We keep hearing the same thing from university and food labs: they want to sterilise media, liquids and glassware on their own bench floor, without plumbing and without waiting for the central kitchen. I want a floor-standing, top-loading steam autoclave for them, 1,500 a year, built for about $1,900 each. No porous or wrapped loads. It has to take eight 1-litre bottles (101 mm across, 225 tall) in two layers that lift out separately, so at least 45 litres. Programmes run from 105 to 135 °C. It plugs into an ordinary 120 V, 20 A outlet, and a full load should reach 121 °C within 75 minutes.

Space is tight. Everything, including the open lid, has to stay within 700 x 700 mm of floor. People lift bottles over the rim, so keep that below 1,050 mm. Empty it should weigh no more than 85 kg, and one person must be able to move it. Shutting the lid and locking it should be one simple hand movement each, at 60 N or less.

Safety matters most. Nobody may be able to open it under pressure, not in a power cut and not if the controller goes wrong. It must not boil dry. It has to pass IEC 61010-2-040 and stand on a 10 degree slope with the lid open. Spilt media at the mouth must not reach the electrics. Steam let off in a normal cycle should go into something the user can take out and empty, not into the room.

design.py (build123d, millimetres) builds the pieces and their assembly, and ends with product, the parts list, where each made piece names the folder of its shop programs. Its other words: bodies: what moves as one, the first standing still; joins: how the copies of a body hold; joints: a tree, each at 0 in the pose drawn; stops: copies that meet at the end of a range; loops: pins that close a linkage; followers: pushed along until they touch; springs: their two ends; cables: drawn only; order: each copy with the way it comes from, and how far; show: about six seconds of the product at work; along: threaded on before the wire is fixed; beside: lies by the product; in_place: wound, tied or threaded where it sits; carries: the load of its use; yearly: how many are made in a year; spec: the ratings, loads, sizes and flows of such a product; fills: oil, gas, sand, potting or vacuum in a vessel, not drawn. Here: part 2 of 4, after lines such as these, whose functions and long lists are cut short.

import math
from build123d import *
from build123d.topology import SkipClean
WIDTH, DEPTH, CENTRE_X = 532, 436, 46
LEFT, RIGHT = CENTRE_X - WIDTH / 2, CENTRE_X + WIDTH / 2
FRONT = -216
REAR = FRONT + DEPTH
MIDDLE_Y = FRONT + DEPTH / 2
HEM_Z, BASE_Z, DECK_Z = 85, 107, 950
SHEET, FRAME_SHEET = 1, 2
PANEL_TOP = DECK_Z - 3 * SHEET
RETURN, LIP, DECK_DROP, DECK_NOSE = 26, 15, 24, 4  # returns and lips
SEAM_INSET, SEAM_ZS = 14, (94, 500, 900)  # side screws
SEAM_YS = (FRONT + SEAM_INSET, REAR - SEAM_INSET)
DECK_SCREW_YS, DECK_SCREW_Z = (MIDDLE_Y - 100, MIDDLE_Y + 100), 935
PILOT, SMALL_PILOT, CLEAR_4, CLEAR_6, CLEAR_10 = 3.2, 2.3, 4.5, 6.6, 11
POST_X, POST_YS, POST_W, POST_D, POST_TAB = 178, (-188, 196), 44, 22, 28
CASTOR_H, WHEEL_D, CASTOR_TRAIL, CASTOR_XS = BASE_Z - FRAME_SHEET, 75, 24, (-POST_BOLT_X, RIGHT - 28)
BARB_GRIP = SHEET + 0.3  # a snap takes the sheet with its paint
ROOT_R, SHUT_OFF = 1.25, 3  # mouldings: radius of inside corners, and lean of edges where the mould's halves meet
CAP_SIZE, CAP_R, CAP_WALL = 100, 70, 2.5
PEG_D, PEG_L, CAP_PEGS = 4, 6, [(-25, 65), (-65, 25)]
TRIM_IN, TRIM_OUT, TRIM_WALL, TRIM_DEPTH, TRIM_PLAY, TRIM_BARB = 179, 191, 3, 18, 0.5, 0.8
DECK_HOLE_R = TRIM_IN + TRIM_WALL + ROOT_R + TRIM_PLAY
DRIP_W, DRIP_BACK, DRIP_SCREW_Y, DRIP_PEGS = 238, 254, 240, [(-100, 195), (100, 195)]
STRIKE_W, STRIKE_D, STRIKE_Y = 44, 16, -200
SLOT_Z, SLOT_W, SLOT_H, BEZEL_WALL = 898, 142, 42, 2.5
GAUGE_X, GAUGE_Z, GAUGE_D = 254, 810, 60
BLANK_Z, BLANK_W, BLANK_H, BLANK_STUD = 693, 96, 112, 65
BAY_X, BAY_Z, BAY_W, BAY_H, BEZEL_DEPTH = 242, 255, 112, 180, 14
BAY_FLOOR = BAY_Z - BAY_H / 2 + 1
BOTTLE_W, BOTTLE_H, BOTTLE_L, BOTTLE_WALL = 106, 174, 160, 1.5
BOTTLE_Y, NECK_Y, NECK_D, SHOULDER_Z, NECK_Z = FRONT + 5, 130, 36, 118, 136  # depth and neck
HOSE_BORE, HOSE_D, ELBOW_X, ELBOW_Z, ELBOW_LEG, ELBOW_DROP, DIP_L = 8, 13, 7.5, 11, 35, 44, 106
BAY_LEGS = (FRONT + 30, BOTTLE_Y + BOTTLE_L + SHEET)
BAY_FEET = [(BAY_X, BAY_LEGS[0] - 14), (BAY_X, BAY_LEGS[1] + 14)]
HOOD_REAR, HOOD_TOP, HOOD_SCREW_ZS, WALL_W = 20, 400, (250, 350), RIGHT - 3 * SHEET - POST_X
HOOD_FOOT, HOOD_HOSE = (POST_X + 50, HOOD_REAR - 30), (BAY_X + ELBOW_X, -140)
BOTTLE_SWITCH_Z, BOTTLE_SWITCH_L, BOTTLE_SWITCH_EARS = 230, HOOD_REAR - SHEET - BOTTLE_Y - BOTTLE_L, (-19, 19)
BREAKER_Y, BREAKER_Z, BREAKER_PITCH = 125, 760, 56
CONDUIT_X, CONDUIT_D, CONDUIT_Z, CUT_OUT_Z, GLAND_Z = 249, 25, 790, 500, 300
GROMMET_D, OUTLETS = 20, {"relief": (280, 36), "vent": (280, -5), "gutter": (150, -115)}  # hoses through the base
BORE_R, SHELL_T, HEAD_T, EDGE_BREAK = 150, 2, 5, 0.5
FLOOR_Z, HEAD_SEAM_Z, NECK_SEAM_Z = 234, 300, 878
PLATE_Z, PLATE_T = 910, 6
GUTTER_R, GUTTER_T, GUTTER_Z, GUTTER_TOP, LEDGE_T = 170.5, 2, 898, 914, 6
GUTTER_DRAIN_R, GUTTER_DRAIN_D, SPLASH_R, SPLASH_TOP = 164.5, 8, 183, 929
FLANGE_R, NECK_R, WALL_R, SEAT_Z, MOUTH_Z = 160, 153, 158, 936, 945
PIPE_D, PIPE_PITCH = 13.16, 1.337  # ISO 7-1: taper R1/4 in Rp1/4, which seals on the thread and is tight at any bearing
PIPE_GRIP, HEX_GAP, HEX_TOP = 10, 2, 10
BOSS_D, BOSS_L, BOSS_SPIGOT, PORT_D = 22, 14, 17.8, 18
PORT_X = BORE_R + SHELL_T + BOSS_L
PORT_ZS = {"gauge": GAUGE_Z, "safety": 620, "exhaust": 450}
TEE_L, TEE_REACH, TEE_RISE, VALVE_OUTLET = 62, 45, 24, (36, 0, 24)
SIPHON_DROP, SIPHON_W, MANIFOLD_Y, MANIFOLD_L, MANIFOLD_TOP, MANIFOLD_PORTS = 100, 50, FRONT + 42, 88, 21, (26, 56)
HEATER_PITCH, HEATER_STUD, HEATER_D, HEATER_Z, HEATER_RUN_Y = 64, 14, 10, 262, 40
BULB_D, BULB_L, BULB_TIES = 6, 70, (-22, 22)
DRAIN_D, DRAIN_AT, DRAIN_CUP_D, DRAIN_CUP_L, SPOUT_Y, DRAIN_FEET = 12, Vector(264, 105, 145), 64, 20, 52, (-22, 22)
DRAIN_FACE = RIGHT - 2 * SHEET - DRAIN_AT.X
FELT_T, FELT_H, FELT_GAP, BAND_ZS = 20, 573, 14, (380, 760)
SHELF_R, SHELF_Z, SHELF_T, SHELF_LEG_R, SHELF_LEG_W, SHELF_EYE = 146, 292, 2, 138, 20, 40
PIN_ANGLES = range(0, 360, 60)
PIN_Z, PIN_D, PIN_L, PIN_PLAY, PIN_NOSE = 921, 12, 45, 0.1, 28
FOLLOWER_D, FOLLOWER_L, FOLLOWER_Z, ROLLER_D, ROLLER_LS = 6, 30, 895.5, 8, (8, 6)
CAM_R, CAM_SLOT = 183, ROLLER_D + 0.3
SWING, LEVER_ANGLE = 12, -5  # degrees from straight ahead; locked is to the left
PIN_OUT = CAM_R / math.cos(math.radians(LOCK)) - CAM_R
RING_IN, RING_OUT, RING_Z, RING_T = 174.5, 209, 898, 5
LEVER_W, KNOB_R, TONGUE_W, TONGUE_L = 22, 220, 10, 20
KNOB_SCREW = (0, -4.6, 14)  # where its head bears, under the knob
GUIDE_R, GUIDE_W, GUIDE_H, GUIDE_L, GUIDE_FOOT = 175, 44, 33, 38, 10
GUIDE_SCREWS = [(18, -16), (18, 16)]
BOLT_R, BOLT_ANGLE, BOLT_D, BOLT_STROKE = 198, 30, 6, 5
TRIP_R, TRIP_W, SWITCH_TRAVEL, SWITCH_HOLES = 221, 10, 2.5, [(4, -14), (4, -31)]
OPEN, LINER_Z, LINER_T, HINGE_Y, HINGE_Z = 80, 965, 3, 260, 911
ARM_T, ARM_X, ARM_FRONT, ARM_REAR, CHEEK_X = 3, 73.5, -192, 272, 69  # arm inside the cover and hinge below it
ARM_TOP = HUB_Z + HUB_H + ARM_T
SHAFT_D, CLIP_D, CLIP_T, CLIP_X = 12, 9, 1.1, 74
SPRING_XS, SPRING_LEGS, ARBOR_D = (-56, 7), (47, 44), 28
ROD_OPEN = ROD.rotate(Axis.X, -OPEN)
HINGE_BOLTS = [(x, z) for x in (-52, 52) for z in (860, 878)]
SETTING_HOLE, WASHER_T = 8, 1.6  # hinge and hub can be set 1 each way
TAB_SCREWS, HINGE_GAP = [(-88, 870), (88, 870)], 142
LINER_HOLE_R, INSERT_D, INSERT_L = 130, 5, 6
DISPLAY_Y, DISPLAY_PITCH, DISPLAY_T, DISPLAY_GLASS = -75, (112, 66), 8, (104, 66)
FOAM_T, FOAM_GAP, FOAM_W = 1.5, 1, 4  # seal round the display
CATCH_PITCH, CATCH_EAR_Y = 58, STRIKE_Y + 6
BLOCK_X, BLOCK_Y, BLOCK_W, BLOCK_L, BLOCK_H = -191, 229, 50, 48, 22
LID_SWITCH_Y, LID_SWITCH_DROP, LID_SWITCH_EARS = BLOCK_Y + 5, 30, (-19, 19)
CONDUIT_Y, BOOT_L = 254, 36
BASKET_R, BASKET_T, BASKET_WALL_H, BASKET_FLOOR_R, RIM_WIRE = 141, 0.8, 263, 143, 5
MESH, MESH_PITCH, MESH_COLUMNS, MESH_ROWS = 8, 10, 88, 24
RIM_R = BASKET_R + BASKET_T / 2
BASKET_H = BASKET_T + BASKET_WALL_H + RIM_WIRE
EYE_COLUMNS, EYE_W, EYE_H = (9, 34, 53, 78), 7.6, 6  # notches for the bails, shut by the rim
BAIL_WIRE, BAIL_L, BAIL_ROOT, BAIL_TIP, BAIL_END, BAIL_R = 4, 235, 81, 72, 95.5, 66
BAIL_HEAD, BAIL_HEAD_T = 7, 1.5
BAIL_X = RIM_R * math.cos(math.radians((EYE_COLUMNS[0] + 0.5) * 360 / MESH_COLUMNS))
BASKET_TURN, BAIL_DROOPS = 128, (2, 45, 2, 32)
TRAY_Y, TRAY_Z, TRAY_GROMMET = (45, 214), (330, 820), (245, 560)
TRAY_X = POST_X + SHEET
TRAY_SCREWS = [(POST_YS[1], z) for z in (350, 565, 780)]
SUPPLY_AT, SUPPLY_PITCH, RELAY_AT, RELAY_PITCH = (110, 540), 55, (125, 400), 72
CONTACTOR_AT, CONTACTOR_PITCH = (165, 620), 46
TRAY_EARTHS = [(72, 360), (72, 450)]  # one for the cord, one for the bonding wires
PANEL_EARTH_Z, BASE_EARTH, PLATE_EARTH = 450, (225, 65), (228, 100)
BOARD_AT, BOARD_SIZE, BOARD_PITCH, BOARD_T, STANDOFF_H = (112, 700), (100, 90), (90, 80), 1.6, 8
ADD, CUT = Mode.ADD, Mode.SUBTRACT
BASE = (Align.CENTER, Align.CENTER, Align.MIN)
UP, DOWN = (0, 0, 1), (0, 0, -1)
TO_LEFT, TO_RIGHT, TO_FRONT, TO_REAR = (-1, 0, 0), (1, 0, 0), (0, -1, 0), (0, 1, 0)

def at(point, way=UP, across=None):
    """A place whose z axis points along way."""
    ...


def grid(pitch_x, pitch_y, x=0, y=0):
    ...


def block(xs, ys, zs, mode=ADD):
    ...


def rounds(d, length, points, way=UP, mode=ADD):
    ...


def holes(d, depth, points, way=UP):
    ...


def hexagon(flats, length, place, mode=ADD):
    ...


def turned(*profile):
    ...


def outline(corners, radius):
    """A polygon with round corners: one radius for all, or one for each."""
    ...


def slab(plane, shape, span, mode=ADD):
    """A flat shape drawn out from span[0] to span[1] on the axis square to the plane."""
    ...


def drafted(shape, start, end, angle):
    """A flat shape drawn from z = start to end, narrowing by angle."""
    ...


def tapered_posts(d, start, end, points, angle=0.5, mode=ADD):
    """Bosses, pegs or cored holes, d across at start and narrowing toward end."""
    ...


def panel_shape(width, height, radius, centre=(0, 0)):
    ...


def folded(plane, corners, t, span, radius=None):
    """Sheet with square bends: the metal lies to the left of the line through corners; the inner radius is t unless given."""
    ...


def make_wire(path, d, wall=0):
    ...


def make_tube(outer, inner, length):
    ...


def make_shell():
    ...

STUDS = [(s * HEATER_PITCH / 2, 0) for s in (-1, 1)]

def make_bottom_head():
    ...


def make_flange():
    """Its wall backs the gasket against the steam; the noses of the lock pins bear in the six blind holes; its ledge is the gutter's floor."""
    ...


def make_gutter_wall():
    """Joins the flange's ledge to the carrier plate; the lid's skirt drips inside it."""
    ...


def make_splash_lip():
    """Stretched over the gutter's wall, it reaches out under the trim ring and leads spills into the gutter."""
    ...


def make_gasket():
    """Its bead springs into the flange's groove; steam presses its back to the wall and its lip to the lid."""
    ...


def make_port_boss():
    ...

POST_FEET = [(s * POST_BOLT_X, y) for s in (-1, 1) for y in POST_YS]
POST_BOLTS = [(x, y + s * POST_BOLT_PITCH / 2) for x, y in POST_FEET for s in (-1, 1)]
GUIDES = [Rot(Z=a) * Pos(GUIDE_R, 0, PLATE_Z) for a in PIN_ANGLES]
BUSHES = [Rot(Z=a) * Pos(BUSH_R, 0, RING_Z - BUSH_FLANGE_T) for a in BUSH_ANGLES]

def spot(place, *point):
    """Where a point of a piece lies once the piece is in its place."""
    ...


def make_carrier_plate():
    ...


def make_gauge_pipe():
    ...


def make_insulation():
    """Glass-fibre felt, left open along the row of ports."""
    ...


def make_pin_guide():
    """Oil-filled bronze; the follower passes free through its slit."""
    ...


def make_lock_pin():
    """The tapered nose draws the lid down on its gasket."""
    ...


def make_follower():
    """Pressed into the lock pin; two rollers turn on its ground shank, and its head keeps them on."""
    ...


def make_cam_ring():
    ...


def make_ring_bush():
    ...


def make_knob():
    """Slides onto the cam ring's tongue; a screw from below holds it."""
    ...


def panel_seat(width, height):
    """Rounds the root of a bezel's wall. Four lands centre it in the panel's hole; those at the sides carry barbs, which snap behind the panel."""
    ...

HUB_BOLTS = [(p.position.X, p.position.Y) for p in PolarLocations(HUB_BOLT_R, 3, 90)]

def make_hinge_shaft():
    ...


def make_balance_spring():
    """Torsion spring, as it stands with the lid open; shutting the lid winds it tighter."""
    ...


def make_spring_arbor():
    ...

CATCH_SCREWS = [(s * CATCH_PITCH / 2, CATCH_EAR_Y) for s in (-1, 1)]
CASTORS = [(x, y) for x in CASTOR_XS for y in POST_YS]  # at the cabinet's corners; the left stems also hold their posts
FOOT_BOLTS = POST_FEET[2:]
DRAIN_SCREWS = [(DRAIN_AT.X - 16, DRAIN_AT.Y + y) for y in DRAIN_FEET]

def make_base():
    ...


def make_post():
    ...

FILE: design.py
def side_panel():
    """Its outer face is x = 0; its lip passes between the end panels' returns."""
    half = DEPTH / 2 - 2 * SHEET
    block((-SHEET, 0), (-half, half), (HEM_Z, PANEL_TOP))
    folded(Plane.XZ, [(0, PANEL_TOP - 5), (0, DECK_Z - SHEET), (-12, DECK_Z - SHEET)], SHEET, (RETURN + 2 - half, half - RETURN - 2))
    holes(CLEAR_4, SHEET, [(0, y - MIDDLE_Y, z) for y in SEAM_YS for z in SEAM_ZS], TO_LEFT)
    holes(PILOT, SHEET, [(0, y - MIDDLE_Y, DECK_SCREW_Z) for y in DECK_SCREW_YS], TO_LEFT)
    holes(4, SHEET, [(0, 0, PANEL_EARTH_Z)], TO_LEFT)


def make_left_panel():
    with BuildPart() as panel:
        side_panel()
    return panel.part


BREAKER_SCREWS = [(BREAKER_Y, BREAKER_Z + s * BREAKER_PITCH / 2) for s in (-1, 1)]


def make_right_panel():
    """The service panel: unscrewed, it drops out from behind the deck's skirt, also with the lid locked."""
    with BuildPart() as panel:
        side_panel()
        slab(Plane.YZ, panel_shape(26, 38, 1, (BREAKER_Y - MIDDLE_Y, BREAKER_Z)), (-SHEET, 0), CUT)
        for d, y in ((DRAIN_CUP_D + 2, 0), (2 * DRAIN_D, SPOUT_Y)):
            holes(d, SHEET, [(0, DRAIN_AT.Y + y - MIDDLE_Y, DRAIN_AT.Z)], TO_LEFT)
        holes(3.4, SHEET, [(0, y - MIDDLE_Y, z) for y, z in BREAKER_SCREWS], TO_LEFT)
    return panel.part


def make_blank_panel():
    """Shuts the opening for a printer."""
    with BuildPart() as blank:
        extrude(panel_shape(BLANK_W + 8, 2 * BLANK_STUD + 16, 3), SHEET)
        holes(CLEAR_4, SHEET, [(0, s * BLANK_STUD) for s in (-1, 1)])
    return blank.part


CAPS = [Pos(RIGHT + SHEET, FRONT - DECK_NOSE, DECK_Z), Pos(LEFT - SHEET, FRONT - DECK_NOSE, DECK_Z) * Rot(Z=-90)]
PEGS = [spot(cap, *peg) for cap in CAPS for peg in CAP_PEGS] + [Vector(*peg, DECK_Z) for peg in DRIP_PEGS]


def make_deck():
    left, right, front, rear, bend = LEFT - SHEET, RIGHT + SHEET, FRONT - DECK_NOSE, REAR + SHEET, 2 * SHEET
    with BuildPart() as deck:
        folded(Plane.XZ, [(right, -DECK_DROP), (right, 0), (left, 0), (left, -DECK_DROP)], SHEET, (front + bend, rear - bend))
        folded(Plane.YZ, [(rear, -DECK_DROP), (rear, 0), (front, 0), (front, -DECK_DROP)], SHEET, (left + 3, right - 3))
        block((-HINGE_GAP / 2, HINGE_GAP / 2), (rear - bend - 1, rear), (-DECK_DROP, 0), CUT)
        Hole(DECK_HOLE_R)
        holes(PEG_D + 0.4, SHEET, [(p.X, p.Y) for p in PEGS], DOWN)
        holes(CLEAR_4, right - left, [(left, y, DECK_SCREW_Z - DECK_Z) for y in DECK_SCREW_YS], TO_RIGHT)
    return deck.part


def cap_form(inset):
    """The corner cap's bulk, or with inset what lies that far within its top and skirts."""
    size, corner = 2 * CAP_SIZE + 20, CAP_WALL + 0.5
    with BuildPart() as form:
        extrude(Pos(Z=-DECK_DROP - 1) * panel_shape(size - 2 * inset, size - 2 * inset, 6 - inset, (corner - size / 2, size / 2 - corner)),
                DECK_DROP + 1 + CAP_WALL - inset, taper=0.8)
        fillet(form.edges().group_by(Axis.Z)[-1], ROOT_R if inset else 2)
    return form.part


def cap_bounds():
    """The corner cap in plan; the ends of its skirts lean."""
    plan = outline([(-CAP_SIZE, -10), (10, -10), (10, CAP_SIZE), (-CAP_SIZE, CAP_SIZE)], [0, 0, 0, CAP_R])
    return drafted(plan, -DECK_DROP - 1, 4, SHUT_OFF)


def make_corner_cap():
    with BuildPart() as cap:
        add(cap_form(0))
        add(cap_form(CAP_WALL), mode=CUT)
        add(cap_bounds(), mode=Mode.INTERSECT)
        tapered_posts(PEG_D, 0, -PEG_L, CAP_PEGS)
    return cap.part


def make_trim_ring():
    """Four lands centre it, and their barbs snap under the deck; the notches clear the pin guides."""
    wall, land, barb = TRIM_IN + TRIM_WALL, DECK_HOLE_R - TRIM_PLAY, DECK_HOLE_R + TRIM_BARB
    with BuildPart() as ring:
        with BuildSketch(Plane.XZ):
            add(outline([(TRIM_IN + 0.4, -TRIM_DEPTH), (wall - 0.4, -TRIM_DEPTH), (wall, 0), (TRIM_OUT, 0), (TRIM_OUT - 0.1, 3.5),
                         (TRIM_IN + 0.2, 3.5), (TRIM_IN, 0)], [0, 0, ROOT_R, 0, 2, 3, 0]))
        revolve(axis=Axis.Z)
        ramp = outline([(wall - 1, 0), (land, 0), (land, -BARB_GRIP), (barb, -BARB_GRIP), (barb, -BARB_GRIP - 0.5), (wall - 1, -8)], 0)
        snap = revolve(Plane.XZ * ramp, Axis.Z, mode=Mode.PRIVATE) & Pos(Y=wall) * Box(19, 10, TRIM_DEPTH, mode=Mode.PRIVATE)
        with PolarLocations(0, 4):
            add(snap)
        notch = extrude(Pos(Z=-TRIM_DEPTH) * panel_shape(20, GUIDE_W + 2, 1, (GUIDE_R, 0)),
                        PLATE_Z + GUIDE_H + 1 - DECK_Z + TRIM_DEPTH, taper=2, mode=Mode.PRIVATE)
        with PolarLocations(0, len(PIN_ANGLES)):
            add(notch, mode=CUT)
    return ring.part


def drip_shape(inset):
    half = [(DRIP_W / 2, 130), (DRIP_W / 2, REAR), (80, REAR + 2), (50, DRIP_BACK)]
    with BuildSketch() as shape:
        add(outline(half + [(-x, y) for x, y in half[::-1]], [0, 12, 20, 8, 8, 20, 12, 0]))
        Circle(TRIM_OUT + 0.5, mode=CUT)
        fillet(shape.vertices().group_by(Axis.Y)[0], 7)
        if inset:
            offset(amount=-inset)
    return shape.sketch


def make_drip_tray():
    """Catches what runs off the open lid."""
    with BuildPart() as tray:
        extrude(drip_shape(0), 5, taper=2)
        extrude(Pos(Z=5) * drip_shape(3), CAP_WALL - 5, mode=CUT)
        tapered_posts(PEG_D, 0, -PEG_L, DRIP_PEGS)
        holes(3.4, CAP_WALL, [(0, DRIP_SCREW_Y)])
    return tray.part


# Exhaust bottle


def bay_well(out):
    """The opening in the bottle's bezel, grown by out."""
    return drafted(panel_shape(BAY_W + 2 * out, BAY_H + 2 * out, 10.5 + out), BEZEL_WALL, BEZEL_WALL - BEZEL_DEPTH, 1)


def make_bottle_bezel():
    with BuildPart() as bezel:
        extrude(panel_shape(BAY_W + 22, BAY_H + 24, 5), BEZEL_WALL, taper=1.5)
        add(bay_well(BEZEL_WALL))
        panel_seat(BAY_W, BAY_H)
        add(bay_well(0), mode=CUT)
    return bezel.part


def make_bottle_bay():
    """A tray on two legs; the ears at its back stop the bottle."""
    half, foot, (front, rear) = BAY_W / 2, BASE_Z + SHEET - BAY_FLOOR, BAY_LEGS
    with BuildPart() as bay:
        folded(Plane.XZ, [(-half, 40), (-half, -SHEET), (half, -SHEET), (half, 40)], SHEET, (FRONT + BEZEL_DEPTH, rear - 3))
        block((-33, 33), (FRONT, front + 3), (-SHEET, 0), CUT)
        folded(Plane.YZ, [(rear + 24, foot), (rear, foot), (rear, 0), (front, 0), (front, foot), (front - 24, foot)], SHEET, (-30, 30))
        for span in ((3 - half, -33), (33, half - 3)):
            folded(Plane.YZ, [(rear - 10, -SHEET), (rear, -SHEET), (rear, 30)], SHEET, span)
        holes(CLEAR_4, SHEET, [(0, y, foot) for _, y in BAY_FEET], DOWN)
    return bay.part


def make_bay_hood():
    """With the base and the front and right panels it shuts the bottle's bay off from the rest of the cabinet."""
    front, foot = FRONT + 3 * SHEET, HOOD_FOOT[0] - POST_X
    with BuildPart() as hood:
        folded(Plane.XY, [(WALL_W, HOOD_REAR), (0, HOOD_REAR), (0, front)], SHEET, (BASE_Z + 3, HOOD_TOP - 3))
        folded(Plane.XZ, [(WALL_W, HOOD_TOP), (0, HOOD_TOP), (0, HOOD_TOP - 10)], SHEET, (front, HOOD_REAR - 3))
        folded(Plane.YZ, [(HOOD_FOOT[1] - 10, BASE_Z), (HOOD_REAR, BASE_Z), (HOOD_REAR, BASE_Z + 10)], SHEET, (foot - 20, foot + 20))
        holes(CLEAR_4, SHEET, [(0, POST_YS[0], z) for z in HOOD_SCREW_ZS], TO_RIGHT)
        holes(CLEAR_4, SHEET, [(foot, HOOD_FOOT[1], BASE_Z)])
        holes(GROMMET_D, SHEET, [(HOOD_HOSE[0] - POST_X, HOOD_HOSE[1], HOOD_TOP)], DOWN)
        holes(8.5, SHEET, [(BAY_X - POST_X, HOOD_REAR, BOTTLE_SWITCH_Z)], TO_FRONT)
        holes(SMALL_PILOT, SHEET, [(BAY_X - POST_X + x, HOOD_REAR, BOTTLE_SWITCH_Z) for x in BOTTLE_SWITCH_EARS], TO_FRONT)
    return hood.part


def bottle_form(inset):
    """The bottle's outside, or with inset its room; the hollow in front is the finger grip."""
    side = [(0, 0), (BOTTLE_L, 0), (BOTTLE_L, SHOULDER_Z), (98, SHOULDER_Z), (98, BOTTLE_H), (0, BOTTLE_H),
            (0, 96), (13, 96), (13, 114), (32, 114), (32, 74), (0, 66)]
    with BuildPart() as form:
        with BuildSketch(mode=Mode.PRIVATE) as profile:
            add(outline(side, [12, 12, 12, 8, 14, 14, 6, 6, 6, 8, 8, 12]))
            if inset:
                offset(amount=-inset)
        add(Plane.YZ * drafted(profile.sketch, 0, BOTTLE_W / 2 - inset, 1))
        fillet(form.edges().group_by(Axis.X)[-1], 4.5 - inset)
        mirror(about=Plane.YZ)
        rounds(NECK_D - 2 * inset, NECK_Z - SHOULDER_Z + 5, [(0, NECK_Y, SHOULDER_Z - 5)])
        with Locations((0, NECK_Y, SHOULDER_Z - 3 - 0.4 * inset)):
            Cone(NECK_D / 2 - inset + 6, NECK_D / 2 - inset, 6, align=BASE)
    return form.part


def make_exhaust_bottle():
    with BuildPart() as bottle:
        add(bottle_form(0))
        add(bottle_form(BOTTLE_WALL), mode=CUT)
    return bottle.part


def make_dip_tube():
    return make_tube(HOSE_D, HOSE_BORE, DIP_L)


def make_hose_packing():
    """Plugs the bottle's neck and grips two elbows: the exhaust comes in by one, air and uncondensed steam leave by the other."""
    plug = NECK_D / 2 - BOTTLE_WALL + 0.7
    with BuildPart() as packing:
        turned((0, -10), (plug - 1, -10), (plug, -7), (plug, 0), (plug + 3, 0), (plug + 3, 3), (0, 3))
        with GridLocations(2 * ELBOW_X, 0, 2, 1):
            Hole(HOSE_BORE / 2 - 0.3)
    return packing.part


# Baskets

def mesh_column(eye):
    step = 360 / MESH_COLUMNS
    with BuildPart() as column:
        with BuildSketch(Plane.XZ), Locations((RIM_R, BASKET_WALL_H / 2)):
            Rectangle(BASKET_T, BASKET_WALL_H)
        revolve(axis=Axis.Z, revolution_arc=step)
        with BuildSketch(Plane.YZ.rotated((0, 0, step / 2))):
            with Locations([(0, MESH_PITCH * (row + 1)) for row in range(MESH_ROWS)]):
                Rectangle(MESH, MESH)
            if eye:
                with Locations((0, BASKET_WALL_H)):
                    Rectangle(EYE_W, 2 * EYE_H)
        extrude(amount=BORE_R, mode=CUT)
    return column.solid()


def make_basket_wall():
    plain, eyed = mesh_column(False), mesh_column(True)
    columns = [Rot(Z=i * 360 / MESH_COLUMNS) * (eyed if i in EYE_COLUMNS else plain) for i in range(MESH_COLUMNS)]
    with SkipClean():
        return columns[0].fuse(*columns[1:], glue=True)


FLOOR_HOLES = [(x, y) for y in range(-130, 131, MESH_PITCH) for x in range(-130, 131, MESH_PITCH) if math.hypot(x, y) < 131]


def make_basket_floor():
    square = Wire.make_rect(MESH, MESH)
    with BuildPart() as floor:
        extrude(Face(Wire.make_circle(BASKET_FLOOR_R), [Pos(p) * square for p in FLOOR_HOLES]), BASKET_T, dir=UP, clean=False)
    return floor.part


def make_basket_rim():
    with BuildPart() as rim:
        Torus(RIM_R, RIM_WIRE / 2)
    return rim.part


def bail_path():
    half = [(BAIL_END, 0), (BAIL_ROOT, 0), (BAIL_TIP, BAIL_L)]
    return FilletPolyline(*half, *[(-x, y) for x, y in half[::-1]], radius=[6, BAIL_R, BAIL_R, 6]).wire()


def make_bail():
    wire = make_wire(bail_path(), BAIL_WIRE)
    with BuildPart() as bail:
        add(wire)
        for side in (-1, 1):
            rounds(BAIL_HEAD, BAIL_HEAD_T, [(side * BAIL_END, 0, 0)], (-side, 0, 0))
    return bail.part


# Electrics

BOARD_SCREWS = grid(*BOARD_PITCH, *BOARD_AT)
SUPPLY_SCREWS, RELAY_SCREWS, CONTACTOR_SCREWS = ([(y, z + s * pitch / 2) for s in (-1, 1)] for (y, z), pitch in (
    (SUPPLY_AT, SUPPLY_PITCH), (RELAY_AT, RELAY_PITCH), (CONTACTOR_AT, CONTACTOR_PITCH)))


def make_electrics_tray():
    """Its front wall keeps spray from the valves off the electrics; its roof sheds drips over that wall."""
    (front, rear), (low, top) = TRAY_Y, TRAY_Z
    with BuildPart() as tray:
        folded(Plane.XY, [(15, rear), (0, rear), (0, front), (WALL_W, front)], SHEET, (low, top - 3))
        folded(Plane.XZ, [(WALL_W - SHEET, top + 12), (WALL_W - SHEET, top), (0, top), (0, top - 10)], SHEET, (front + 3, rear - 3))
        block((8, WALL_W - 3), (front - 8, front + 3), (top - SHEET, top))
        folded(Plane.YZ, [(rear, top + 12), (rear, top), (rear - 10, top)], SHEET, (8, WALL_W - 4))
        holes(GROMMET_D, SHEET, [(TRAY_GROMMET[0] - POST_X, front, TRAY_GROMMET[1])], TO_REAR)
        for d, places in ((CLEAR_4, TRAY_SCREWS), (3.4, SUPPLY_SCREWS), (PILOT, RELAY_SCREWS + CONTACTOR_SCREWS), (4.2, BOARD_SCREWS), (4, TRAY_EARTHS)):
            holes(d, SHEET, [(0, *p) for p in places], TO_RIGHT)
    return tray.part


def make_control_board():
    with BuildPart() as board:
        extrude(panel_shape(*BOARD_SIZE, 3), BOARD_T)
        holes(3.2, BOARD_T, grid(*BOARD_PITCH))
    return board.part


# Standard parts

def make_cap_screw(length):
    """ISO 4762 M6."""
    with BuildPart() as screw:
        turned((0, -length), (2.4, -length), (3, 0.6 - length), (3, 0), (5, 0), (5, 5.4), (4.5, 6), (0, 6))
        hexagon(5, 3.3, at((0, 0, 6), DOWN), CUT)
    return screw.part


def make_pan_screw(d, length, head, height, point=0):
    """ISO 7045, or with a point a tapping screw."""
    with BuildPart() as screw:
        turned((0, -length), (0.1 * d if point else 0.4 * d, -length), (d / 2, (point or 0.12 * d) - length), (d / 2, 0),
               (head / 2, 0), (head / 2, 0.5 * height), (0.3 * head, height), (0, height))
        with Locations((0, 0, height)), PolarLocations(0, 2, 0, 180):
            Box(d, 0.2 * d, height, mode=CUT)
    return screw.part


def make_nut(d, flats, height):
    with BuildPart() as nut:
        hexagon(flats, height, Location())
        Hole(d / 2)
    return nut.part


def make_lock_nut():
    """ISO 7040 M10."""
    with BuildPart() as nut:
        hexagon(16, 8.4, Location())
        rounds(15, 11.4, [(0, 0, 0)])
        Hole(5)
    return nut.part


def make_foot_bolt():
    """ISO 4017 M10 x 20."""
    with BuildPart() as bolt:
        hexagon(16, 6.4, Location())
        turned((0, -20), (4, -20), (5, -19), (5, 0), (0, 0))
    return bolt.part


def make_o_ring():
    with BuildPart() as ring:
        Torus(9.25, 1.25)
    return ring.part


def make_pin(d, length):
    with BuildPart() as pin:
        Cylinder(d / 2, length, align=BASE)
    return pin.part


def make_insert():
    with BuildPart() as insert:
        rounds(INSERT_D, INSERT_L, [(0, 0, 0)], DOWN)
        Hole(2)
    return insert.part


def make_e_clip():
    with BuildPart() as clip:
        add(make_tube(18.5, CLIP_D, CLIP_T))
        slab(Plane.XY, outline([(0, -3.8), (10, -4.2), (10, 4.2), (0, 3.8)], 0), (0, CLIP_T), CUT)
    return clip.part


def make_hinge_bush():
    with BuildPart() as bush:
        turned((SHAFT_D / 2, -1), (10, -1), (10, 0), (SHAFT_D / 2 + 1.03, 0), (SHAFT_D / 2 + 1.03, ARM_T), (SHAFT_D / 2, ARM_T))
    return bush.part


def make_gland():
    with BuildPart() as gland:
        turned((0, -8), (8, -8), (8, 1), (7.6, 1), (7.6, 5.5), (10.6, 5.5), (10.6, 19), (7.6, 25), (0, 25))
        hexagon(19, 3.5, Location())
        Hole(5)
    return gland.part


# Bought units

def make_castor_stem():
    with BuildPart() as stem:
        turned((0, 18), (5, 18), (5, 0), (19, 0), (19, -8), (6, -8), (6, -22.1), (9, -22.1), (9, -25), (0, -25))
    return stem.part


def make_castor_fork():
    axle = WHEEL_D / 2 - CASTOR_H
    with BuildPart() as fork:
        turned((6.05, -8), (19, -8), (19, -26), (9.5, -26), (9.5, -22), (6.05, -22))
        for span in ((-17, -14), (14, 17)):
            slab(Plane.XZ, outline([(-9, -22), (CASTOR_TRAIL - 9, axle - 9), (CASTOR_TRAIL + 12, axle - 9), (18, -22)], 4), span)
        rounds(8, 34, [(CASTOR_TRAIL, -17, axle)], TO_REAR)
    return fork.part


def make_castor_wheel():
    with BuildPart() as wheel:
        Cylinder(WHEEL_D / 2, 27)
        fillet(wheel.edges().filter_by(GeomType.CIRCLE), 5)
        Hole(4.05)
    return wheel.part


def make_heater():
    """Its collars bear on the floor, with a groove for an O-ring."""
    z, x = HEATER_Z - FLOOR_Z, HEATER_PITCH / 2
    half = [(x, 0, 0), (x, 0, z), (x, -85, z), (90, -85, z), (90, HEATER_RUN_Y, z)]
    path = FilletPolyline(*half, *[(-a, b, c) for a, b, c in half[::-1]], radius=18).wire()
    element, groove = make_wire(path, HEATER_D), make_tube(22.2, 15.8, 2)
    with BuildPart() as heater:
        add(element)
        for d, start, length in ((26, 6, 6), (HEATER_STUD, 0, 18), (8, -18, 8), (4, -26, 10)):
            rounds(d, length, [(*p, start) for p in STUDS], DOWN)
        with Locations(STUDS):
            add(groove, mode=CUT)
    return heater.part


def make_terminal_boot():
    """Grips the heater's insulator and the wire, so that the pin is covered and drips run off outside."""
    with BuildPart() as boot:
        turned((3.8, 0), (6.5, 0), (6.5, -22), (3, -28), (1.6, -28), (1.6, -24), (3.8, -20))
    return boot.part


def make_bulb_tie():
    rise = (HEATER_D + BULB_D) / 2
    with BuildPart() as tie:
        for grow, mode in ((0.3, ADD), (0, CUT)):
            r, small = HEATER_D / 2 + grow, BULB_D / 2 + grow
            lean = (r - small) / rise
            flank = [(radius * math.sqrt(1 - lean ** 2), z + radius * lean) for radius, z in ((r, 0), (small, rise))]
            with BuildSketch(Plane.YZ):
                Polygon(*flank, *[(-y, z) for y, z in flank[::-1]], align=None)
                Circle(r)
                with Locations((0, rise)):
                    Circle(small)
            extrude(amount=2.3, both=True, mode=mode)
    return tie.part


def make_cut_out():
    with BuildPart() as unit:
        block((-20, 20), (-22, 22), (-32, 0))
        rounds(10, 9, [(0, 0, 0)])
        rounds(5, 13, [(0, 0, 0)])
    return unit.part


def port_thread(bore=0):
    """The R1/4 thread, drawn parallel, and the hexagon of whatever screws into a port; z points out of the port."""
    rounds(PIPE_D, PIPE_GRIP + HEX_GAP, [(0, 0, -PIPE_GRIP)])
    hexagon(19, HEX_TOP - HEX_GAP, Pos(Z=HEX_GAP))
    if bore:
        holes(bore, PIPE_GRIP + HEX_TOP, [(0, 0, -PIPE_GRIP)])


def make_barb(d, length):
    """Tail for a hose of bore d, with crests of 1.2 d."""
    with BuildPart() as barb:
        turned((0, 0), (d / 2, 0), (d / 2, length - 14), (0.6 * d, length - 14), (d / 2, length - 7), (0.6 * d, length - 7),
               (d / 2, length), (0, length))
    return barb.part


def make_capillary_gland():
    with BuildPart() as gland:
        port_thread()
        hexagon(12, 10, Pos(Z=HEX_TOP))
    return gland.part


TEE_END, TEE_BRANCH = Pos(Z=TEE_L), at((TEE_RISE, 0, TEE_REACH), TO_RIGHT, UP)


def make_tee():
    """Its branch, along x, points up."""
    with BuildPart() as tee:
        port_thread()
        rounds(20, TEE_L - HEX_TOP, [(0, 0, HEX_TOP)])
        rounds(19, TEE_RISE, [(0, 0, TEE_REACH)], TO_RIGHT)
        holes(8, TEE_L + PIPE_GRIP, [(0, 0, TEE_L)], DOWN)
        holes(7, TEE_RISE, [TEE_BRANCH.position], TO_LEFT)
        holes(PIPE_D, PIPE_GRIP + 2, [TEE_END.position], DOWN)
        holes(PIPE_D, PIPE_GRIP + 2, [TEE_BRANCH.position], TO_LEFT)
    return tee.part


def make_probe():
    """Its stem lies in the steam that leaves the chamber low down, where air gathers, and ends short of the baskets' way."""
    with BuildPart() as probe:
        port_thread()
        rounds(4, TEE_L + BOSS_L + SHELL_T - 1, [(0, 0, 0)], DOWN)
        rounds(8, 16, [(0, 0, HEX_TOP)])
    return probe.part


def make_port_unit(d, length):
    """Pressure sensor, pressure switch or vacuum breaker; its inside is left out."""
    with BuildPart() as unit:
        port_thread(4)
        rounds(d, length, [(0, 0, HEX_TOP)])
    return unit.part


def make_pipe_fitting():
    with BuildPart() as fitting:
        port_thread()
        hexagon(14, 16, Pos(Z=HEX_TOP))
        holes(6, 14, [(0, 0, HEX_TOP + 2)])
        Hole(2)
    return fitting.part


def make_manifold():
    """Screws onto the gauge's back; sensor and pressure switch stand on it."""
    with BuildPart() as manifold:
        block((-10, 10), (0, MANIFOLD_L - 16), (-10, MANIFOLD_TOP))
        hexagon(14, 16, at((0, MANIFOLD_L, 0), TO_FRONT))
        holes(4, MANIFOLD_L, [(0, 0, 0)], TO_REAR)
        holes(6, 14, [(0, MANIFOLD_L, 0)], TO_FRONT)
        holes(PIPE_D, PIPE_GRIP + 2, [(0, 0, 0)], TO_REAR)
        for d, depth in ((PIPE_D, PIPE_GRIP + 2), (3, MANIFOLD_TOP)):
            holes(d, depth, [(0, y, MANIFOLD_TOP) for y in MANIFOLD_PORTS], DOWN)
    return manifold.part


def make_safety_valve():
    """It stands upright and unscrews about its own axis."""
    reach, _, z = VALVE_OUTLET
    with BuildPart() as valve:
        port_thread(8)
        rounds(24, 62, [(0, 0, HEX_TOP)])
        rounds(10, 16, [(0, 0, HEX_TOP + 62)])
        add(at((0, 0, z), TO_RIGHT) * make_barb(10, reach))
        holes(8, reach - 4, [VALVE_OUTLET], TO_LEFT)
    return valve.part


def make_exhaust_valve():
    """Shut without current; its 2 mm seat lets off 1.2 g of steam a second at most."""
    reach, _, z = VALVE_OUTLET
    with BuildPart() as valve:
        port_thread(6)
        block((-12, 12), (-12, 12), (HEX_TOP, 36))
        block((-15, 21), (-15, 15), (36, 75))
        add(at((0, 0, z), TO_RIGHT) * make_barb(HOSE_BORE, reach))
        holes(2, z, [(0, 0, 0)])
        holes(6, reach + 3, [VALVE_OUTLET], TO_LEFT)
    return valve.part


def make_hose_elbow():
    with BuildPart() as elbow:
        Box(10, 10, 10)
        for way, length in ((TO_REAR, ELBOW_LEG), (DOWN, ELBOW_DROP)):
            add(at((0, 0, 0), way) * make_barb(HOSE_BORE, length))
        holes(6, ELBOW_DROP + 3.5, [(0, 0, 3.5)], DOWN)
        holes(5.8, ELBOW_LEG, [(0, 0, 0)], TO_REAR)
    return elbow.part


def make_gutter_barb():
    with BuildPart() as barb:
        rounds(GUTTER_DRAIN_D, LEDGE_T, [(0, 0, 0)], DOWN)
        hexagon(10, 4, Location())
        add(make_barb(7, 22))
        Hole(2.5)
    return barb.part


def make_grommet(sheet):
    r = GROMMET_D / 2
    with BuildPart() as grommet:
        turned((HOSE_D / 2, -sheet - 3), (r - 1, -sheet - 3), (r + 1, -sheet - 0.8), (r + 1, -sheet), (r, -sheet), (r, 0),
               (r + 3, 0), (r + 3, 2), (HOSE_D / 2, 2))
    return grommet.part


def make_drain_hose():
    """Takes up the vessel's growth when hot; a plain pipe end goes into the cock."""
    boss, (x, y, z) = FLOOR_Z - HEAD_T - BOSS_L, DRAIN_AT
    path = FilletPolyline((0, 0, HEX_TOP), (0, 0, boss - z), (0, -y, boss - z), (x - 18, -y, boss - z), radius=50).wire()
    tube = make_wire(path, DRAIN_D, 2)
    with BuildPart() as hose:
        port_thread(8)
        add(tube)
        add(Pos(Z=HEX_TOP) * make_tube(16, DRAIN_D, 14))
        add(at((x - 60, -y, boss - z), TO_RIGHT) * make_tube(16, DRAIN_D, 20))
    return hose.part


def make_drain_valve():
    """Angle cock on a foot, with a tail for a 12 mm hose. Its cup shuts the panel's hole, and keeps the handle from being knocked open."""
    foot = BASE_Z - DRAIN_AT.Z
    with BuildPart() as valve:
        hexagon(24, 56, at((-32, 0, 0), TO_RIGHT))
        rounds(DRAIN_CUP_D, DRAIN_CUP_L + 2, [(DRAIN_FACE, 0, 0)], TO_LEFT)
        holes(DRAIN_CUP_D - 2, DRAIN_CUP_L, [(DRAIN_FACE, 0, 0)], TO_LEFT)
        block((-24, -8), (-6, 6), (foot, 0))
        block((-24, -8), (DRAIN_FEET[0] - 7, DRAIN_FEET[1] + 7), (foot, foot + 2))
        rounds(14, SPOUT_Y + 7, [(0, 0, 0)], TO_REAR)
        add(at((0, SPOUT_Y, 0), TO_RIGHT) * make_barb(DRAIN_D, DRAIN_FACE))
        holes(DRAIN_D, 14, [(-32, 0, 0)], TO_RIGHT)
        holes(8, 24, [(-32, 0, 0)], TO_RIGHT)
        holes(8, SPOUT_Y + 5, [(0, 0, 0)], TO_REAR)
        holes(8.5, DRAIN_FACE, [(0, SPOUT_Y, 0)], TO_RIGHT)
        holes(18, DRAIN_FACE + 9, [(-9, 0, 0)], TO_RIGHT)
        holes(CLEAR_4, 2, [(-16, y, foot) for y in DRAIN_FEET])
    return valve.part


def make_drain_handle():
    """With the cock's plug, drawn shut."""
    root = DRAIN_FACE - DRAIN_CUP_L + 2
    with BuildPart() as handle:
        rounds(17.96, root + 9, [(-9, 0, 0)], TO_RIGHT)
        slab(Plane.YZ, panel_shape(8, 42, 3), (root, DRAIN_FACE))
        holes(8, 15, [(-9, 0, 0)], TO_RIGHT)
        holes(7.5, 10, [(0, 0, 0)], DOWN)
    return handle.part


def make_gauge_case():
    stem = FRONT - MANIFOLD_Y
    with BuildPart() as case:
        turned((0, -30), (GAUGE_D / 2, -30), (GAUGE_D / 2, 0), (GAUGE_D / 2 + 3.5, 0), (GAUGE_D / 2 + 3, 2.5), (GAUGE_D / 2, 4),
               (GAUGE_D / 2 - 1, 4), (GAUGE_D / 2 - 1, -2), (0, -2))
        hexagon(14, -30 - stem - HEX_GAP, at((0, 0, -30), DOWN))
        rounds(PIPE_D, PIPE_GRIP + HEX_GAP, [(0, 0, stem - PIPE_GRIP)])
        holes(3, 20, [(0, 0, stem - PIPE_GRIP)])
    return case.part


def make_gauge_dial():
    with BuildPart() as dial:
        Cylinder(GAUGE_D / 2 - 1, 1, align=BASE)
        with PolarLocations(24, 21, -45, 270, endpoint=True), Locations((0, 0, 1)):
            Box(5, 0.7, 0.6, mode=CUT)
        rounds(2, 3, [(0, 0, 1)])
    return dial.part


def make_gauge_hand():
    with BuildPart() as hand:
        slab(Plane.XY, outline([(-8, -1.5), (23, -0.3), (23, 0.3), (-8, 1.5)], 0), (0, 0.6))
        rounds(6, 2, [(0, 0, 0)])
        Hole(1.03)
    return hand.part


def make_solenoid():
    with BuildPart() as solenoid:
        rounds(25, 32, [(0, 0, 0)])
        rounds(12, PLATE_T, [(0, 0, 0)], DOWN)
        holes(BOLT_D + 0.1, 26 + PLATE_T, [(0, 0, -PLATE_T)])
        holes(10.1, 14 + BOLT_STROKE, [(0, 0, 7 - BOLT_STROKE)])
    return solenoid.part


def make_solenoid_bolt():
    """Drawn withdrawn: it rides on the cam ring until the hole comes under it."""
    tip = RING_Z + RING_T - PLATE_Z
    with BuildPart() as bolt:
        turned((0, tip), (BOLT_D / 2 - 0.5, tip), (BOLT_D / 2, tip + 0.5), (BOLT_D / 2, 7), (5, 7), (5, 21), (0, 21))
    return bolt.part


def make_lever_switch():
    with BuildPart() as switch:
        block((-7, 9), (-36, -2), (-10, 0))
        holes(3.1, 10, [(0, -2, -3)], TO_FRONT)
        holes(3.2, 10, SWITCH_HOLES, DOWN)
    return switch.part


def make_lid_switch():
    """Its origin is the tip of its plunger with the lid shut; its leads pass the panel in a spigot."""
    wall, z = REAR - LID_SWITCH_Y, -LID_SWITCH_DROP
    with BuildPart() as switch:
        block((-14, 14), (wall, 5), (z - 10, z + 10))
        block((-24, 24), (wall, wall + 2), (z - 5, z + 5))
        rounds(8, LID_SWITCH_DROP - 4, [(0, 0, z)])
        rounds(8, 3, [(0, wall, z)], TO_FRONT)
        holes(3.1, 16, [(0, 0, 0)], DOWN)
        holes(3.2, 2, [(x, wall, z) for x in LID_SWITCH_EARS], TO_REAR)
    return switch.part


def make_bottle_switch():
    """Its origin is the tip of its plunger with the bottle home; its leads pass the hood in a spigot."""
    wall = -BOTTLE_SWITCH_L
    with BuildPart() as switch:
        block((-24, 24), (-9, 9), (wall, wall + 2))
        rounds(16, BOTTLE_SWITCH_L - 20, [(0, 0, wall)])
        rounds(8, BOTTLE_SWITCH_L - 1, [(0, 0, wall - 3)])
        holes(3.1, 16, [(0, 0, 0)], DOWN)
        holes(3.2, 2, [(x, 0, wall) for x in BOTTLE_SWITCH_EARS])
    return switch.part


def make_catch():
    height = LINER_Z - DECK_Z - SHEET
    with BuildPart() as catch:
        block((-STRIKE_W / 2, STRIKE_W / 2), (-STRIKE_D / 2, STRIKE_D / 2), (-height, 0))
        slab(Plane.XY, panel_shape(CATCH_PITCH + 8, 8, 3.5, (0, CATCH_EAR_Y - STRIKE_Y)), (-1.5, 0))
        with Locations((0, 0, -height)), GridLocations(7, 0, 5, 1):
            Box(2.5, STRIKE_D - 4, 3, mode=CUT)
        holes(3.2, 1.5, [(x, y - STRIKE_Y) for x, y in CATCH_SCREWS], DOWN)
    return catch.part


def make_conduit_boot(sheet):
    ribs = [(r, z + dz) for z in range(7, BOOT_L - 2, 4) for r, dz in ((10, 0), (11.5, 0.5), (11.5, 2), (10, 2.5))]
    neck = CONDUIT_D / 2
    with BuildPart() as boot:
        turned((8, -sheet - 3), (neck - 1, -sheet - 3), (neck + 0.7, -sheet - 0.5), (neck + 0.7, -sheet), (neck, -sheet), (neck, 0),
               (21, 0), (20, 3), (12, 5), *ribs, (10, BOOT_L), (8, BOOT_L))
    return boot.part


def make_display():
    with BuildPart() as display:
        Box(*DISPLAY_GLASS, DISPLAY_T - FOAM_GAP, align=BASE)
        block((-60, 60), (-37, 37), (-BOARD_T, 0))
        holes(3.2, BOARD_T, grid(*DISPLAY_PITCH), DOWN)
    return display.part


def make_power_supply():
    with BuildPart() as supply:
        Box(82, 99, 30, align=BASE)
        holes(3, 4, [(0, s * SUPPLY_PITCH / 2) for s in (-1, 1)])
    return supply.part


def make_heater_relay():
    with BuildPart() as relay:
        Box(45, 58, 70, align=BASE)
        Box(45, RELAY_PITCH + 10, 2, align=BASE)
        holes(CLEAR_4, 2, [(0, s * RELAY_PITCH / 2) for s in (-1, 1)])
    return relay.part


def make_contactor():
    with BuildPart() as contactor:
        Box(28, 34, 28, align=BASE)
        Box(28, CONTACTOR_PITCH + 10, 2, align=BASE)
        holes(CLEAR_4, 2, [(0, s * CONTACTOR_PITCH / 2) for s in (-1, 1)])
    return contactor.part


def make_breaker():
    with BuildPart() as breaker:
        block((-19, 19), (-34, 34), (-48, 0))
        block((-12, 12), (-18, 18), (-12, 0), CUT)
        rounds(3, 24, [(-12, 0, -3)], TO_RIGHT)
        holes(3, 9, [(0, s * BREAKER_PITCH / 2) for s in (-1, 1)], DOWN)
    return breaker.part


def make_rocker():
    with BuildPart() as rocker:
        slab(Plane.YZ, outline([(-16, -4), (16, -4), (16, 7), (0, 4.5), (-16, 7)], 1), (-11.8, 11.8))
        holes(3.06, 24, [(-12, 0, 0)], TO_RIGHT)
    return rocker.part


def make_plug():
    with BuildPart() as plug:
        slab(Plane.XY, panel_shape(30, 45, 6), (0, 28))
        for x, across, high in ((-6.35, 1.5, 6.35), (8.5, 6.35, 1.5)):  # NEMA 5-20P: the neutral blade lies crosswise
            block((x - across / 2, x + across / 2), (22, 39), (9 - high / 2, 9 + high / 2))
        rounds(4.8, 21, [(0, 22, 21)], TO_REAR)
    return plug.part


def make_load_bottle():
    with BuildPart() as bottle:
        with BuildSketch(Plane.XZ):
            add(outline([(0, 0), (46, 0), (46, 188), (17, 208), (17, 216), (21, 216), (21, 236), (9, 236), (9, 233), (0, 233)],
                        [0, 6, 20, 4, 0, 0, 3, 0, 0, 0]))
        revolve(axis=Axis.Z)
    return bottle.part


# Places

HINGE = Pos(0, HINGE_Y, HINGE_Z)
LID = HINGE * Rot(X=-OPEN) * Pos(0, -HINGE_Y, LINER_Z - HINGE_Z)

RING = Rot(Z=LEVER_ANGLE) * Pos(Z=RING_Z)
KNOB = RING * at((0, -KNOB_R, RING_T / 2), TO_FRONT, TO_RIGHT)
FOLLOWERS = [Rot(Z=a) * Pos(CAM_R + PIN_OUT, 0, PIN_Z) for a in PIN_ANGLES]
SHAFTS = [HINGE * at((0, 0, 0), TO_RIGHT), HINGE * at(ROD_OPEN, TO_RIGHT)]
SPRINGS = [HINGE * at((x, 0, 0), TO_RIGHT, DOWN) for x in SPRING_XS]
PORTS = {name: at((PORT_X, 0, z), TO_RIGHT, UP) for name, z in PORT_ZS.items()}
PORTS |= {name: Pos(0, y, FLOOR_Z - HEAD_T - BOSS_L) * Rot(X=180) for name, y in (("capillary", HEATER_RUN_Y), ("drain", 0))}
PROBE, VACUUM_BREAKER = PORTS["exhaust"] * TEE_END, PORTS["safety"] * TEE_END
SAFETY_VALVE, EXHAUST_VALVE = PORTS["safety"] * TEE_BRANCH, PORTS["exhaust"] * TEE_BRANCH * Rot(Z=-90)
MANIFOLD = Pos(GAUGE_X, MANIFOLD_Y, GAUGE_Z)
SENSOR, PRESSURE_SWITCH = (MANIFOLD * Pos(0, y, MANIFOLD_TOP) for y in MANIFOLD_PORTS)
BULB = at((-BULB_L / 2, HEATER_RUN_Y, HEATER_Z + (HEATER_D + BULB_D) / 2), TO_RIGHT)
CUT_OUT = at((CONDUIT_X, REAR - SHEET, CUT_OUT_Z), TO_REAR, TO_LEFT)
GUTTER_BARB = at((GUTTER_DRAIN_R, 0, GUTTER_Z - LEDGE_T), DOWN)
WALL_GROMMETS = [Pos(*HOOD_HOSE, HOOD_TOP), at((TRAY_GROMMET[0], TRAY_Y[0], TRAY_GROMMET[1]), TO_FRONT)]
POSTS = [Pos(math.copysign(POST_X, x), y, BASE_Z) * Rot(Z=180 * (x < 0)) for x, y in POST_FEET]
FORKS = [Pos(x, y, CASTOR_H) * Rot(Z=90) for x, y in CASTORS]
WHEELS = [fork * at((CASTOR_TRAIL, 0, WHEEL_D / 2 - CASTOR_H), TO_REAR) for fork in FORKS]
GAUGE = at((GAUGE_X, FRONT, GAUGE_Z), TO_FRONT, TO_RIGHT)
BOTTLE = Pos(BAY_X, BOTTLE_Y, BAY_FLOOR)
ELBOWS = [BOTTLE * Pos(s * ELBOW_X, NECK_Y, NECK_Z + ELBOW_Z) for s in (1, -1)]
BASKETS = [Pos(Z=SHELF_Z + level * BASKET_H) * Rot(Z=BASKET_TURN) for level in (0, 1)]
EYES = [basket * Rot(Z=turn) * Pos(0, -BAIL_X, BASKET_H - RIM_WIRE - EYE_H + BAIL_WIRE / 2 + 0.2) for basket in BASKETS for turn in (-90, 90)]
BREAKER = at((RIGHT - SHEET, BREAKER_Y, BREAKER_Z), TO_RIGHT, TO_REAR)
SUPPLY, RELAY, CONTACTOR = (at((TRAY_X, *p), TO_RIGHT, TO_REAR) for p in (SUPPLY_AT, RELAY_AT, CONTACTOR_AT))
BOARD = at((POST_X + STANDOFF_H, *BOARD_AT), TO_RIGHT, TO_REAR)
LID_SWITCH = Pos(BLOCK_X, LID_SWITCH_Y, LINER_Z - BLOCK_H)
BOTTLE_SWITCH = at((BAY_X, BOTTLE_Y + BOTTLE_L, BOTTLE_SWITCH_Z), TO_FRONT, TO_RIGHT)
HINGE_SEATS = [at((x, REAR - SHEET + ARM_T, z), TO_REAR) for x, z in HINGE_BOLTS]
HUB_SEATS = [LID * Pos(*p, ARM_TOP) for p in HUB_BOLTS]
EARTHS = [*[("Electrics tray-1", at((TRAY_X, *p), TO_RIGHT), SHEET) for p in TRAY_EARTHS], ("Base-1", Pos(*BASE_EARTH, BASE_Z), FRAME_SHEET),
          *[(name, at((RIGHT - 2 * SHEET, y, PANEL_EARTH_Z), TO_LEFT), SHEET) for name, y in zip(("Front panel-1", "Rear panel-1"), SEAM_YS)],
          ("Left panel-1", at((LEFT + SHEET, MIDDLE_Y, PANEL_EARTH_Z), TO_RIGHT), SHEET),
          ("Right panel-1", at((RIGHT - SHEET, MIDDLE_Y, PANEL_EARTH_Z), TO_LEFT), SHEET)]
VESSEL_EARTH = at((*PLATE_EARTH, PLATE_Z - PLATE_T), DOWN)
PLUG = Pos(120, 330, 0)
SIDES = ((LEFT, TO_LEFT), (RIGHT, TO_RIGHT))

if __name__ == "__main__":
    screw_6x10, screw_6x12, screw_6x16 = (make_cap_screw(length) for length in (10, 12, 16))
    screw_3x4, screw_3x6, screw_3x16 = (make_pan_screw(3, length, 5.6, 2.4) for length in (4, 6, 16))
    small_screw, stub_screw = (make_pan_screw(2.9, length, 5.5, 2.4, 2.3) for length in (9.5, 6.5))
    sheet_screw, screw_4x8 = make_pan_screw(4.2, 9.5, 8, 3.5, 3.4), make_pan_screw(4, 8, 8, 3.1)
    stud, nut, castor_nut, heater_nut = make_pin(4, 10), make_nut(4, 7, 3.2), make_lock_nut(), make_nut(HEATER_STUD, 21, 7)
    boss, guide, pin, follower, bush = make_port_boss(), make_pin_guide(), make_lock_pin(), make_follower(), make_ring_bush()
    cam_roller, slot_roller = (make_tube(ROLLER_D, FOLLOWER_D + 0.04, length) for length in ROLLER_LS)
    tee, elbow, boot, tie, foot_bolt = make_tee(), make_hose_elbow(), make_terminal_boot(), make_bulb_tie(), make_foot_bolt()
    base_grommet, wall_grommet = make_grommet(FRAME_SHEET), make_grommet(SHEET)
    shaft, spring, arbor, clip, hinge_bush = make_hinge_shaft(), make_balance_spring(), make_spring_arbor(), make_e_clip(), make_hinge_bush()
    post, stem, fork, wheel, cap = make_post(), make_castor_stem(), make_castor_fork(), make_castor_wheel(), make_corner_cap()
    wall, floor, rim, bail = make_basket_wall(), make_basket_floor(), make_basket_rim(), make_bail()
    insert, standoff = make_insert(), make_tube(4.2, 3, STANDOFF_H)
    band = make_tube(2 * (BORE_R + SHELL_T + FELT_T), 2 * (BORE_R + SHELL_T + FELT_T - 0.4), 8)
    retainer, seal = make_tube(11, PEG_D - 0.05, 0.4), make_o_ring()
    washer, toothed_washer, plunger = make_tube(12, 6.4, WASHER_T), make_tube(8, 4.3, 0.5), make_pin(3, 10)
    assembly = Compound(children=[
        Pos(Z=BASE_Z) * make_base(),  # Base-1
        *[place * post for place in POSTS],  # Post
        *[place * stem for place in FORKS],  # Castor stem
        *[place * fork for place in FORKS],  # Castor fork
        *[place * wheel for place in WHEELS],  # Castor wheel
        *[Pos(*p, BASE_Z + FRAME_SHEET * (p in POST_FEET)) * castor_nut for p in CASTORS],  # Castor nut
        *[at((*p, CASTOR_H), DOWN) * foot_bolt for p in FOOT_BOLTS],  # Foot bolt
        *[Pos(*p, BASE_Z + FRAME_SHEET) * castor_nut for p in FOOT_BOLTS],  # Foot nut
        *[Pos(*p, BASE_Z) * base_grommet for p in OUTLETS.values()],  # Base grommet
        Pos(Z=PLATE_Z) * make_flange(),  # Flange-1
        Pos(Z=GUTTER_Z - LEDGE_T) * make_gutter_wall(),  # Gutter wall-1
        Pos(Z=PLATE_Z) * make_splash_lip(),  # Splash lip-1
        GUTTER_BARB * make_gutter_barb(),  # Gutter barb-1
        Pos(Z=PLATE_Z) * make_carrier_plate(),  # Carrier plate-1
        Pos(Z=HEAD_SEAM_Z) * make_shell(),  # Shell-1
        Pos(Z=FLOOR_Z) * make_bottom_head(),  # Bottom head-1
        *[port * Pos(Z=-BOSS_L) * boss for port in PORTS.values()],  # Port boss
        Pos(Z=SEAT_Z) * make_gasket(),  # Gasket-1
        Pos(Z=HEAD_SEAM_Z + 2) * make_insulation(),  # Insulation-1
        *[Pos(Z=z) * band for z in BAND_ZS],  # Insulation band
        *[at((x, y, PLATE_Z - PLATE_T - FRAME_SHEET), DOWN) * screw_6x10 for x, y in POST_BOLTS],  # Post screw
        Pos(Z=FLOOR_Z) * make_heater(),  # Heater-1
        *[Pos(*p, FLOOR_Z + 1) * seal for p in STUDS],  # Heater seal
        *[at((*p, FLOOR_Z - HEAD_T), DOWN) * heater_nut for p in STUDS],  # Heater nut
        *[Pos(*p, FLOOR_Z - 18) * boot for p in STUDS],  # Terminal boot
        BULB * make_pin(BULB_D, BULB_L),  # Cut-out bulb-1
        *[Pos(x, HEATER_RUN_Y, HEATER_Z) * tie for x in BULB_TIES],  # Bulb tie
        PORTS["capillary"] * make_capillary_gland(),  # Capillary gland-1
        CUT_OUT * make_cut_out(),  # Cut-out-1
        CUT_OUT * Pos(Z=SHEET) * make_nut(10, 16, 5),  # Cut-out nut-1
        *[PORTS[name] * tee for name in ("safety", "exhaust")],  # Port tee
        PROBE * make_probe(),  # Temperature probe-1
        VACUUM_BREAKER * make_port_unit(18, 20),  # Vacuum breaker-1
        SAFETY_VALVE * make_safety_valve(),  # Safety valve-1
        EXHAUST_VALVE * make_exhaust_valve(),  # Exhaust valve-1
        PORTS["gauge"] * make_pipe_fitting(),  # Pipe fitting-1
        Pos(PORT_X + HEX_TOP + 2, 0, GAUGE_Z) * make_gauge_pipe(),  # Gauge pipe-1
        MANIFOLD * make_manifold(),  # Manifold-1
        SENSOR * make_port_unit(20, 40),  # Pressure sensor-1
        PRESSURE_SWITCH * make_port_unit(26, 30),  # Pressure switch-1
        PORTS["drain"] * make_drain_hose(),  # Drain hose-1
        Pos(DRAIN_AT) * make_drain_valve(),  # Drain valve-1
        Pos(DRAIN_AT) * make_drain_handle(),  # Drain handle-1
        *[Pos(*p, BASE_Z + 2) * sheet_screw for p in DRAIN_SCREWS],  # Drain screw
        *[place * guide for place in GUIDES],  # Pin guide
        *[place * Pos(*s, GUIDE_FOOT) * screw_6x16 for place in GUIDES for s in GUIDE_SCREWS],  # Guide screw
        *[place * at((PIN_L - PIN_NOSE, 0, 0), TO_LEFT, TO_REAR) * pin for place in FOLLOWERS],  # Lock pin
        *[place * Pos(Z=FOLLOWER_Z - PIN_Z) * follower for place in FOLLOWERS],  # Follower
        *[place * Pos(Z=FOLLOWER_Z - PIN_Z) * cam_roller for place in FOLLOWERS],  # Cam roller
        *[place * Pos(Z=FOLLOWER_Z + ROLLER_LS[0] - PIN_Z) * slot_roller for place in FOLLOWERS],  # Slot roller
        RING * make_cam_ring(),  # Cam ring-1
        KNOB * make_knob(),  # Knob-1
        KNOB * at(KNOB_SCREW, TO_FRONT) * screw_3x6,  # Knob screw-1
        *[place * bush for place in BUSHES],  # Ring bush
        *[place * Rot(X=180) * screw_6x16 for place in BUSHES],  # Bush screw
